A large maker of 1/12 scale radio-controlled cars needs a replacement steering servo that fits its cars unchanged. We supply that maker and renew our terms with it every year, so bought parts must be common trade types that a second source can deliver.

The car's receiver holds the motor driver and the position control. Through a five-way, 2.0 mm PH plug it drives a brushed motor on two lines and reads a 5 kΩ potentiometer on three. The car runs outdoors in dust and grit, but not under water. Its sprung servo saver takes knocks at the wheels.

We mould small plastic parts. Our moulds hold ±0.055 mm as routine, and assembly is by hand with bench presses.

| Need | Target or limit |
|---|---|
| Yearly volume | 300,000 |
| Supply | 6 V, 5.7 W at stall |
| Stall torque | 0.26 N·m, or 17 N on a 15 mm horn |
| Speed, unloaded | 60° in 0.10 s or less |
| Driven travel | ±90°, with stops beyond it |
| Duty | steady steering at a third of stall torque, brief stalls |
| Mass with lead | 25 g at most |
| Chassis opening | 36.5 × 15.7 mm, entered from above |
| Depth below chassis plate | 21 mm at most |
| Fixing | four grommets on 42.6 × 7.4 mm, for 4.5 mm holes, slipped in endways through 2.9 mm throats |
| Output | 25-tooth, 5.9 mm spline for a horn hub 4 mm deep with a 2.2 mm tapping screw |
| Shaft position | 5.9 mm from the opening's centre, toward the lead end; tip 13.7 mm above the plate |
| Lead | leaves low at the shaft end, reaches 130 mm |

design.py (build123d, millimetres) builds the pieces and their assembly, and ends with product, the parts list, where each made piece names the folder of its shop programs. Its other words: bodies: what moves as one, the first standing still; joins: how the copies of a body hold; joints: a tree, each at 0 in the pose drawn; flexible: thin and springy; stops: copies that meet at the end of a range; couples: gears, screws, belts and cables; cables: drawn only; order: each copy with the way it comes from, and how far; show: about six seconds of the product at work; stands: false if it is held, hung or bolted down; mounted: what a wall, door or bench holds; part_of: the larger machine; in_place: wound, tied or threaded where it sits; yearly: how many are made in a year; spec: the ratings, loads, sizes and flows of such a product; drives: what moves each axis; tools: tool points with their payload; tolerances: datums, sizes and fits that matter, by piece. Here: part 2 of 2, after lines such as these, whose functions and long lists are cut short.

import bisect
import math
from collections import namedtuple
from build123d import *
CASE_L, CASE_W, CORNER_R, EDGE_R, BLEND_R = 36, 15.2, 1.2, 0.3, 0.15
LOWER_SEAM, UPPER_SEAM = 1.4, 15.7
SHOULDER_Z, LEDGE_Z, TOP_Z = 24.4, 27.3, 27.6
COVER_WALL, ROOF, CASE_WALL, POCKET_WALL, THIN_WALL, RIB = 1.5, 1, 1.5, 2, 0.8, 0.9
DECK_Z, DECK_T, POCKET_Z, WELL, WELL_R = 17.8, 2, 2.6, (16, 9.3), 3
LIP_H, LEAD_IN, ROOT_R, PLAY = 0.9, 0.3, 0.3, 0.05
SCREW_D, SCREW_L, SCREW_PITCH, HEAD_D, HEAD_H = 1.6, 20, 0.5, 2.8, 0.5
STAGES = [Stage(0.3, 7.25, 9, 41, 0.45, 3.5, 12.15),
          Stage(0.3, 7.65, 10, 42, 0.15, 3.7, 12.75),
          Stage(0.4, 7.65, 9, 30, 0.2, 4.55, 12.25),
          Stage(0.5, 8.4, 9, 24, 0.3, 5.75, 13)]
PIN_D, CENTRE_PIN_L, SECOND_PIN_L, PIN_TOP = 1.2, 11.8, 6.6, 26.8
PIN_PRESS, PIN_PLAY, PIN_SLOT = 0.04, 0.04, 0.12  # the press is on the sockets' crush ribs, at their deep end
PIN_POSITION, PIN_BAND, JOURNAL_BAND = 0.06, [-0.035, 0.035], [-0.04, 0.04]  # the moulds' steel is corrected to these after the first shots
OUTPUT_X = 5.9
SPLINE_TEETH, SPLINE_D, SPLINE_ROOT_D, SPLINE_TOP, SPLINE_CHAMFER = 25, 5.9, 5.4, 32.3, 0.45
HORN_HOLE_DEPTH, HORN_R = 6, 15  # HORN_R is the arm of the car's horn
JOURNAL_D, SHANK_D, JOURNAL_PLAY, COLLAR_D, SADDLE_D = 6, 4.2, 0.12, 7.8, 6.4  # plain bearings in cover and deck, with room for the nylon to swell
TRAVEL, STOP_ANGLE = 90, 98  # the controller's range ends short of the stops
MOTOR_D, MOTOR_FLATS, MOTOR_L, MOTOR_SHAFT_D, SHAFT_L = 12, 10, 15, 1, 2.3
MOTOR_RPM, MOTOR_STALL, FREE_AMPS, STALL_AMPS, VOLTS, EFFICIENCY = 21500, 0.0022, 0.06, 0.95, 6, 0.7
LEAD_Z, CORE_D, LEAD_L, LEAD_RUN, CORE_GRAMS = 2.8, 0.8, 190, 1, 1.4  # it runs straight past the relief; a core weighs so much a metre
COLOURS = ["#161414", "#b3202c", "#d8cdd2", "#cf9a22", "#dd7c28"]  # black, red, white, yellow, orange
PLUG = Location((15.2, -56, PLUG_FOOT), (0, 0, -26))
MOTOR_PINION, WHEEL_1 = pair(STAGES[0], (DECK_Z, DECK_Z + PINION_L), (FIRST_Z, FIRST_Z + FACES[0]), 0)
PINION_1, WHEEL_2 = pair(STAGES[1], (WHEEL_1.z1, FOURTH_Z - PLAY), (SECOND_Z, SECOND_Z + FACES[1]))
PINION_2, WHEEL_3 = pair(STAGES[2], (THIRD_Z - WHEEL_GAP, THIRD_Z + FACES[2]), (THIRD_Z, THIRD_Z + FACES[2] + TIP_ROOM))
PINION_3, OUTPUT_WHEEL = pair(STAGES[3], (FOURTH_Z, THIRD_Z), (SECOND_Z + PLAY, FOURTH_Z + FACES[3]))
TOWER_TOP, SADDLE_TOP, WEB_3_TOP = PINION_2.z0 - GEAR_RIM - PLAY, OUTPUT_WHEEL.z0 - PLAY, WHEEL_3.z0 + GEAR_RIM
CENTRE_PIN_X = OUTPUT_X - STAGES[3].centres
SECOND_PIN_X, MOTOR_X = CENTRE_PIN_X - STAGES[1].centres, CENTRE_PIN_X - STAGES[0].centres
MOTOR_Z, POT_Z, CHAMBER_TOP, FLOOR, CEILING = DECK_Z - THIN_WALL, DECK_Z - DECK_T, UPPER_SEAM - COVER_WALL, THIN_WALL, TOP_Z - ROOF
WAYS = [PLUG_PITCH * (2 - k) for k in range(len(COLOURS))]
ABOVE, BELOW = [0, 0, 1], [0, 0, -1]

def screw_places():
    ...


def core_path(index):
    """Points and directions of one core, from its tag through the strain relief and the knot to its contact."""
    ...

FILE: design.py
MOTOR_NAME = f"brushed DC motor N20, {MOTOR_D} x {MOTOR_FLATS} x {MOTOR_L} with knurled shaft, {VOLTS} V, {MOTOR_RPM} rpm and {FREE_AMPS} A free, {1000 * MOTOR_STALL:.1f} mN m and {STALL_AMPS} A at stall"
POT_NAME = "rotary potentiometer 5 kOhm linear, 9.5 mm, 220 degrees"
CASE_PLASTIC = {"material": "PBT-GF30", "finish": "#1d1d1e plastic"}
RATIOS = [stage.wheel / stage.pinion for stage in STAGES]
STALL_TORQUE = round(MOTOR_STALL * math.prod(RATIOS) * EFFICIENCY, 2)
LINK_FORCE = round(1000 * STALL_TORQUE / HORN_R)
SCREWS = [f"Case screw-{k + 1}" for k in range(len(screw_places()))]
SEAM_POINT = [0, (CASE_W - THIN_WALL) / 2, UPPER_SEAM]
CONTACTS = [f"Plug contact-{k + 1}" for k in range(len(WAYS))]


def hinge(name, body, x, z):
    return {"name": name, "type": "hinge", "on": "case", "moves": body, "at": [x, 0, z], "axis": [0, 0, 1]}


product = {
    "name": "RC car steering servo, five-wire, 25 g class",
    "yearly": 300000,
    "part_of": "1/12 scale radio-controlled car",
    "stands": False,
    "mounted": ["Top cover-1"],  # by its tabs, with the car's four screws
    "pieces": {
        "Top cover": {"folder": "top_cover", **CASE_PLASTIC},
        "Middle case": {"folder": "middle_case", **CASE_PLASTIC},
        "Bottom cover": {"folder": "bottom_cover", **CASE_PLASTIC},
        "Output gear": {"folder": "output_gear", "material": "PA6-GF30", "finish": "#1d1d1e plastic"},
        "Third gear": {"folder": "third_gear", "material": "PA6-GF30", "finish": "#2a2a2c plastic"},
        "Second gear": {"folder": "second_gear", "material": "acetal (POM)", "finish": "white plastic"},
        "First gear": {"folder": "first_gear", "material": "acetal (POM)", "finish": "white plastic"},
        "Motor pinion": {"folder": "motor_pinion", "material": "brass C360", "finish": "brass"},
        "Strain relief": {"folder": "strain_relief", "material": "TPU", "finish": "black rubber"},
        "Motor pad": {"folder": "motor_pad", "material": "foam", "finish": "black foam"},
        "Ribbon": {"bought": f"ribbon cable, five cores of 28 AWG, cut to {LEAD_L} mm", "material": "PVC", "finish": f"{COLOURS[0]} plastic", "flexible": True,
                   "grams": round(len(COLOURS) * CORE_GRAMS * LEAD_L / 1000, 1)},
        "Centre pin": {"bought": f"needle roller {PIN_D} x {CENTRE_PIN_L}, hardened and ground", "material": "bearing steel 100Cr6", "finish": "steel"},
        "Second pin": {"bought": f"needle roller {PIN_D} x {SECOND_PIN_L}, hardened and ground, length +0/-0.1", "material": "bearing steel 100Cr6", "finish": "steel"},
        "Motor can": {"bought": MOTOR_NAME, "finish": "zinc steel", "grams": 3.5},
        "Motor rotor": {"bought": MOTOR_NAME, "finish": "steel", "grams": 1.5},
        "Capacitor": {"bought": "ceramic capacitor 100 nF 50 V, radial, motor suppression", "finish": "#d9a520 plastic", "grams": 0.1},
        "Potentiometer body": {"bought": POT_NAME, "finish": "#2f7d46 plastic", "grams": 1.4},
        "Potentiometer shaft": {"bought": POT_NAME, "finish": "brass", "grams": 0.6},
        "Case screw": {"bought": "thread-forming screw for plastics 1.6 x 20, low cross head", "material": "cold-heading steel C10C", "finish": "blackened steel",
                       "threads": [{"male": True, "d": SCREW_D, "pitch": -SCREW_PITCH, "from": [0, 0, 0], "to": [0, 0, -SCREW_L]}]},
        "Plug housing": {"bought": "plug housing JST PHR-5, 2.0 mm pitch", "material": "PA6", "finish": "#d9d0d4 plastic"},
        "Plug contact": {"bought": "crimp socket contact JST SPH-002T, 2 A", "material": "phosphor bronze", "finish": "tin", "grams": 0.04},
    },
    "bodies": {
        "case": ["Middle case-1"],
        "output": ["Output gear-1", "Potentiometer shaft-1"],
        "third gear": ["Third gear-1"],
        "second gear": ["Second gear-1"],
        "first gear": ["First gear-1"],
        "rotor": ["Motor rotor-1", "Motor pinion-1"],
    },
    "joins": [
        ["Centre pin-1", "Middle case-1", "press"],
        ["Second pin-1", "Middle case-1", "press"],
        ["Motor pinion-1", "Motor rotor-1", "press"],
        ["Motor pad-1", "Bottom cover-1", "glue"],  # by its adhesive back
        ["Strain relief-1", "Ribbon-1", "overmould"],
        ["Capacitor-1", "Motor can-1", "solder"],
        ["Potentiometer body-1", "Middle case-1", "snap"],
        *[[name, "Plug housing-1", "snap"] for name in CONTACTS],
    ],
    "joints": [
        {**hinge("steering", "output", OUTPUT_X, TOP_Z), "range": [-TRAVEL, TRAVEL]},
        hinge("third gear", "third gear", CENTRE_PIN_X, WHEEL_3.z0),
        hinge("second gear", "second gear", SECOND_PIN_X, PINION_2.z0),
        hinge("first gear", "first gear", CENTRE_PIN_X, WHEEL_1.z1),
        hinge("motor", "rotor", MOTOR_X, MOTOR_Z),
    ],
    "stops": [{"joint": "steering", "at": at, "between": ["Output gear-1", "Top cover-1"]} for at in (-STOP_ANGLE, STOP_ANGLE)],
    "couples": [
        {"follows": "third gear", "drive": "steering", "ratio": -RATIOS[3], "between": ["Third gear-1", "Output gear-1"]},
        {"follows": "second gear", "drive": "third gear", "ratio": -RATIOS[2], "between": ["Second gear-1", "Third gear-1"]},
        {"follows": "first gear", "drive": "second gear", "ratio": -RATIOS[1], "between": ["First gear-1", "Second gear-1"]},
        {"follows": "motor", "drive": "first gear", "ratio": -RATIOS[0], "between": ["Motor pinion-1", "First gear-1"]},
    ],
    "drives": [{"joint": "steering", "by": ["Motor can-1", "Motor rotor-1"], "rated": round(STALL_TORQUE / 3, 2), "peak": STALL_TORQUE,
                "speed": round(6 * MOTOR_RPM / math.prod(RATIOS)), "brake": False}],
    # Both rails come from the car's receiver through the plug, and so does the stall protection; the servo has no board, brake, fan or stop button.
    # Motor rail: the receiver's H-bridge, 6 V either way, 0.06 A free and 0.95 A stalled; black and red, 28 AWG, to the motor's tags, 100 nF across them.
    # Sensor rail: the receiver's regulator, 3.3 to 5 V, 1 mA; white and orange to the ends of the 5 kOhm track, yellow from the wiper to the receiver's input.
    "cables": [{"d": CORE_D, "finish": f"{colour} plastic", "through": core_path(k)} for k, colour in enumerate(COLOURS)],
    "order": [
        {"put": ["Middle case-1"]},
        {"put": ["Centre pin-1", "Second pin-1"], "from": ABOVE, "travel": 10},  # down to the sockets' floors, with an anvil in the tower's foot
        {"group": "lead", "steps": [
            {"put": ["Ribbon-1"]},
            {"put": ["Strain relief-1"], "in_place": "poured"},
        ]},
        {"group": "motor", "steps": [
            {"put": ["Motor can-1", "Motor rotor-1"]},
            {"put": ["Motor pinion-1"], "from": ABOVE, "travel": 5},
            {"put": ["Capacitor-1"], "from": BELOW, "travel": 10},
        ]},
        # The five cores are soldered to motor and potentiometer on the bench, where the tags lie open; the three then go in one after the other
        {"put": ["@motor"], "from": BELOW, "travel": 22},
        {"put": ["Potentiometer body-1", "Potentiometer shaft-1"], "from": BELOW, "travel": 26},
        {"put": ["@lead"], "from": BELOW, "travel": 8},
        # Each gear drops into one mesh, turned a little as it goes; the last stage is meshed from the side and lowered as a pair
        {"put": ["First gear-1"], "from": ABOVE, "travel": 12},
        {"put": ["Second gear-1"], "from": ABOVE, "travel": 12},
        {"group": "last stage", "steps": [
            {"put": ["Output gear-1"]},
            {"put": ["Third gear-1"], "from": [-1, 0, 0], "travel": 8},
        ]},
        {"put": ["@last stage"], "from": ABOVE, "travel": 15},
        {"put": ["Top cover-1"], "from": ABOVE, "travel": 20},
        {"group": "floor", "steps": [
            {"put": ["Bottom cover-1"]},
            {"put": ["Motor pad-1"], "from": ABOVE, "travel": 4},
        ]},
        {"put": ["@floor"], "from": BELOW, "travel": 8},
        {"put": SCREWS, "from": BELOW, "travel": 24},
        {"group": "plug", "steps": [
            {"put": ["Plug housing-1"]},
            {"put": CONTACTS, "from": list(PLUG.y_axis.direction), "travel": 9},
        ]},
        {"put": ["@plug"], "from": ABOVE, "travel": 10},
    ],
    "show": [
        {"move": {"steering": 45}, "seconds": 0.8},
        {"move": {"steering": -45}, "seconds": 1.2},
        {"move": {"steering": TRAVEL}, "seconds": 1.5},
        {"move": {"steering": -TRAVEL}, "seconds": 1.7},
        {"move": {"steering": 0}, "seconds": 1},
    ],
    # All centres are measured from the centre pin, which every mesh has on one side
    "tolerances": {
        "Middle case": {"datums": [SEAM_POINT, [CENTRE_PIN_X, 0, DECK_Z - 1], [OUTPUT_X, 0, DECK_Z - 1]],
                        "features": [{"at": [CENTRE_PIN_X, 0, DECK_Z - 1], "size": PIN_BAND},
                                     {"at": [SECOND_PIN_X, 0, TOWER_TOP - 1], "position": PIN_POSITION, "size": PIN_BAND},
                                     {"at": [MOTOR_X, 0, DECK_Z - LEAD_IN], "position": PIN_POSITION},
                                     {"at": [OUTPUT_X, 0, DECK_Z - 1], "position": PIN_POSITION, "size": JOURNAL_BAND}]},
        "Top cover": {"datums": [SEAM_POINT, [CENTRE_PIN_X, 0, CEILING - 1], [OUTPUT_X, 0, TOP_Z]],
                      "features": [{"at": [CENTRE_PIN_X, 0, CEILING - 1], "d": PIN_D + PIN_PLAY, "size": PIN_BAND},
                                   {"at": [OUTPUT_X, 0, TOP_Z], "position": PIN_POSITION, "size": JOURNAL_BAND}]},
        "Output gear": {"features": [{"at": [d / 2, 0, z], "size": JOURNAL_BAND} for d, z in ((JOURNAL_D, TOP_Z), (SHANK_D, DECK_Z))]},
        **{name: {"features": [{"at": [0, 0, teeth.z1 - 1], "size": PIN_BAND}]} for name, teeth in (("First gear", PINION_1), ("Second gear", PINION_2), ("Third gear", PINION_3))},
    },
    "tools": [{"on": "Output gear-1", "at": [OUTPUT_X, 0, SPLINE_TOP], "payload_kg": round(LINK_FORCE / 9.81, 1)}],
    "spec": {
        "grams": 25, "volts": VOLTS, "watts": round(VOLTS * STALL_AMPS, 1), "use": "vehicle",
        "loads": [{"joint": "steering", "newton_metres": STALL_TORQUE},
                  {"on": "Output gear-1", "newtons": LINK_FORCE, "way": [0, 1, 0], "at": [OUTPUT_X, 0, SPLINE_TOP - 2]}],
    },
}
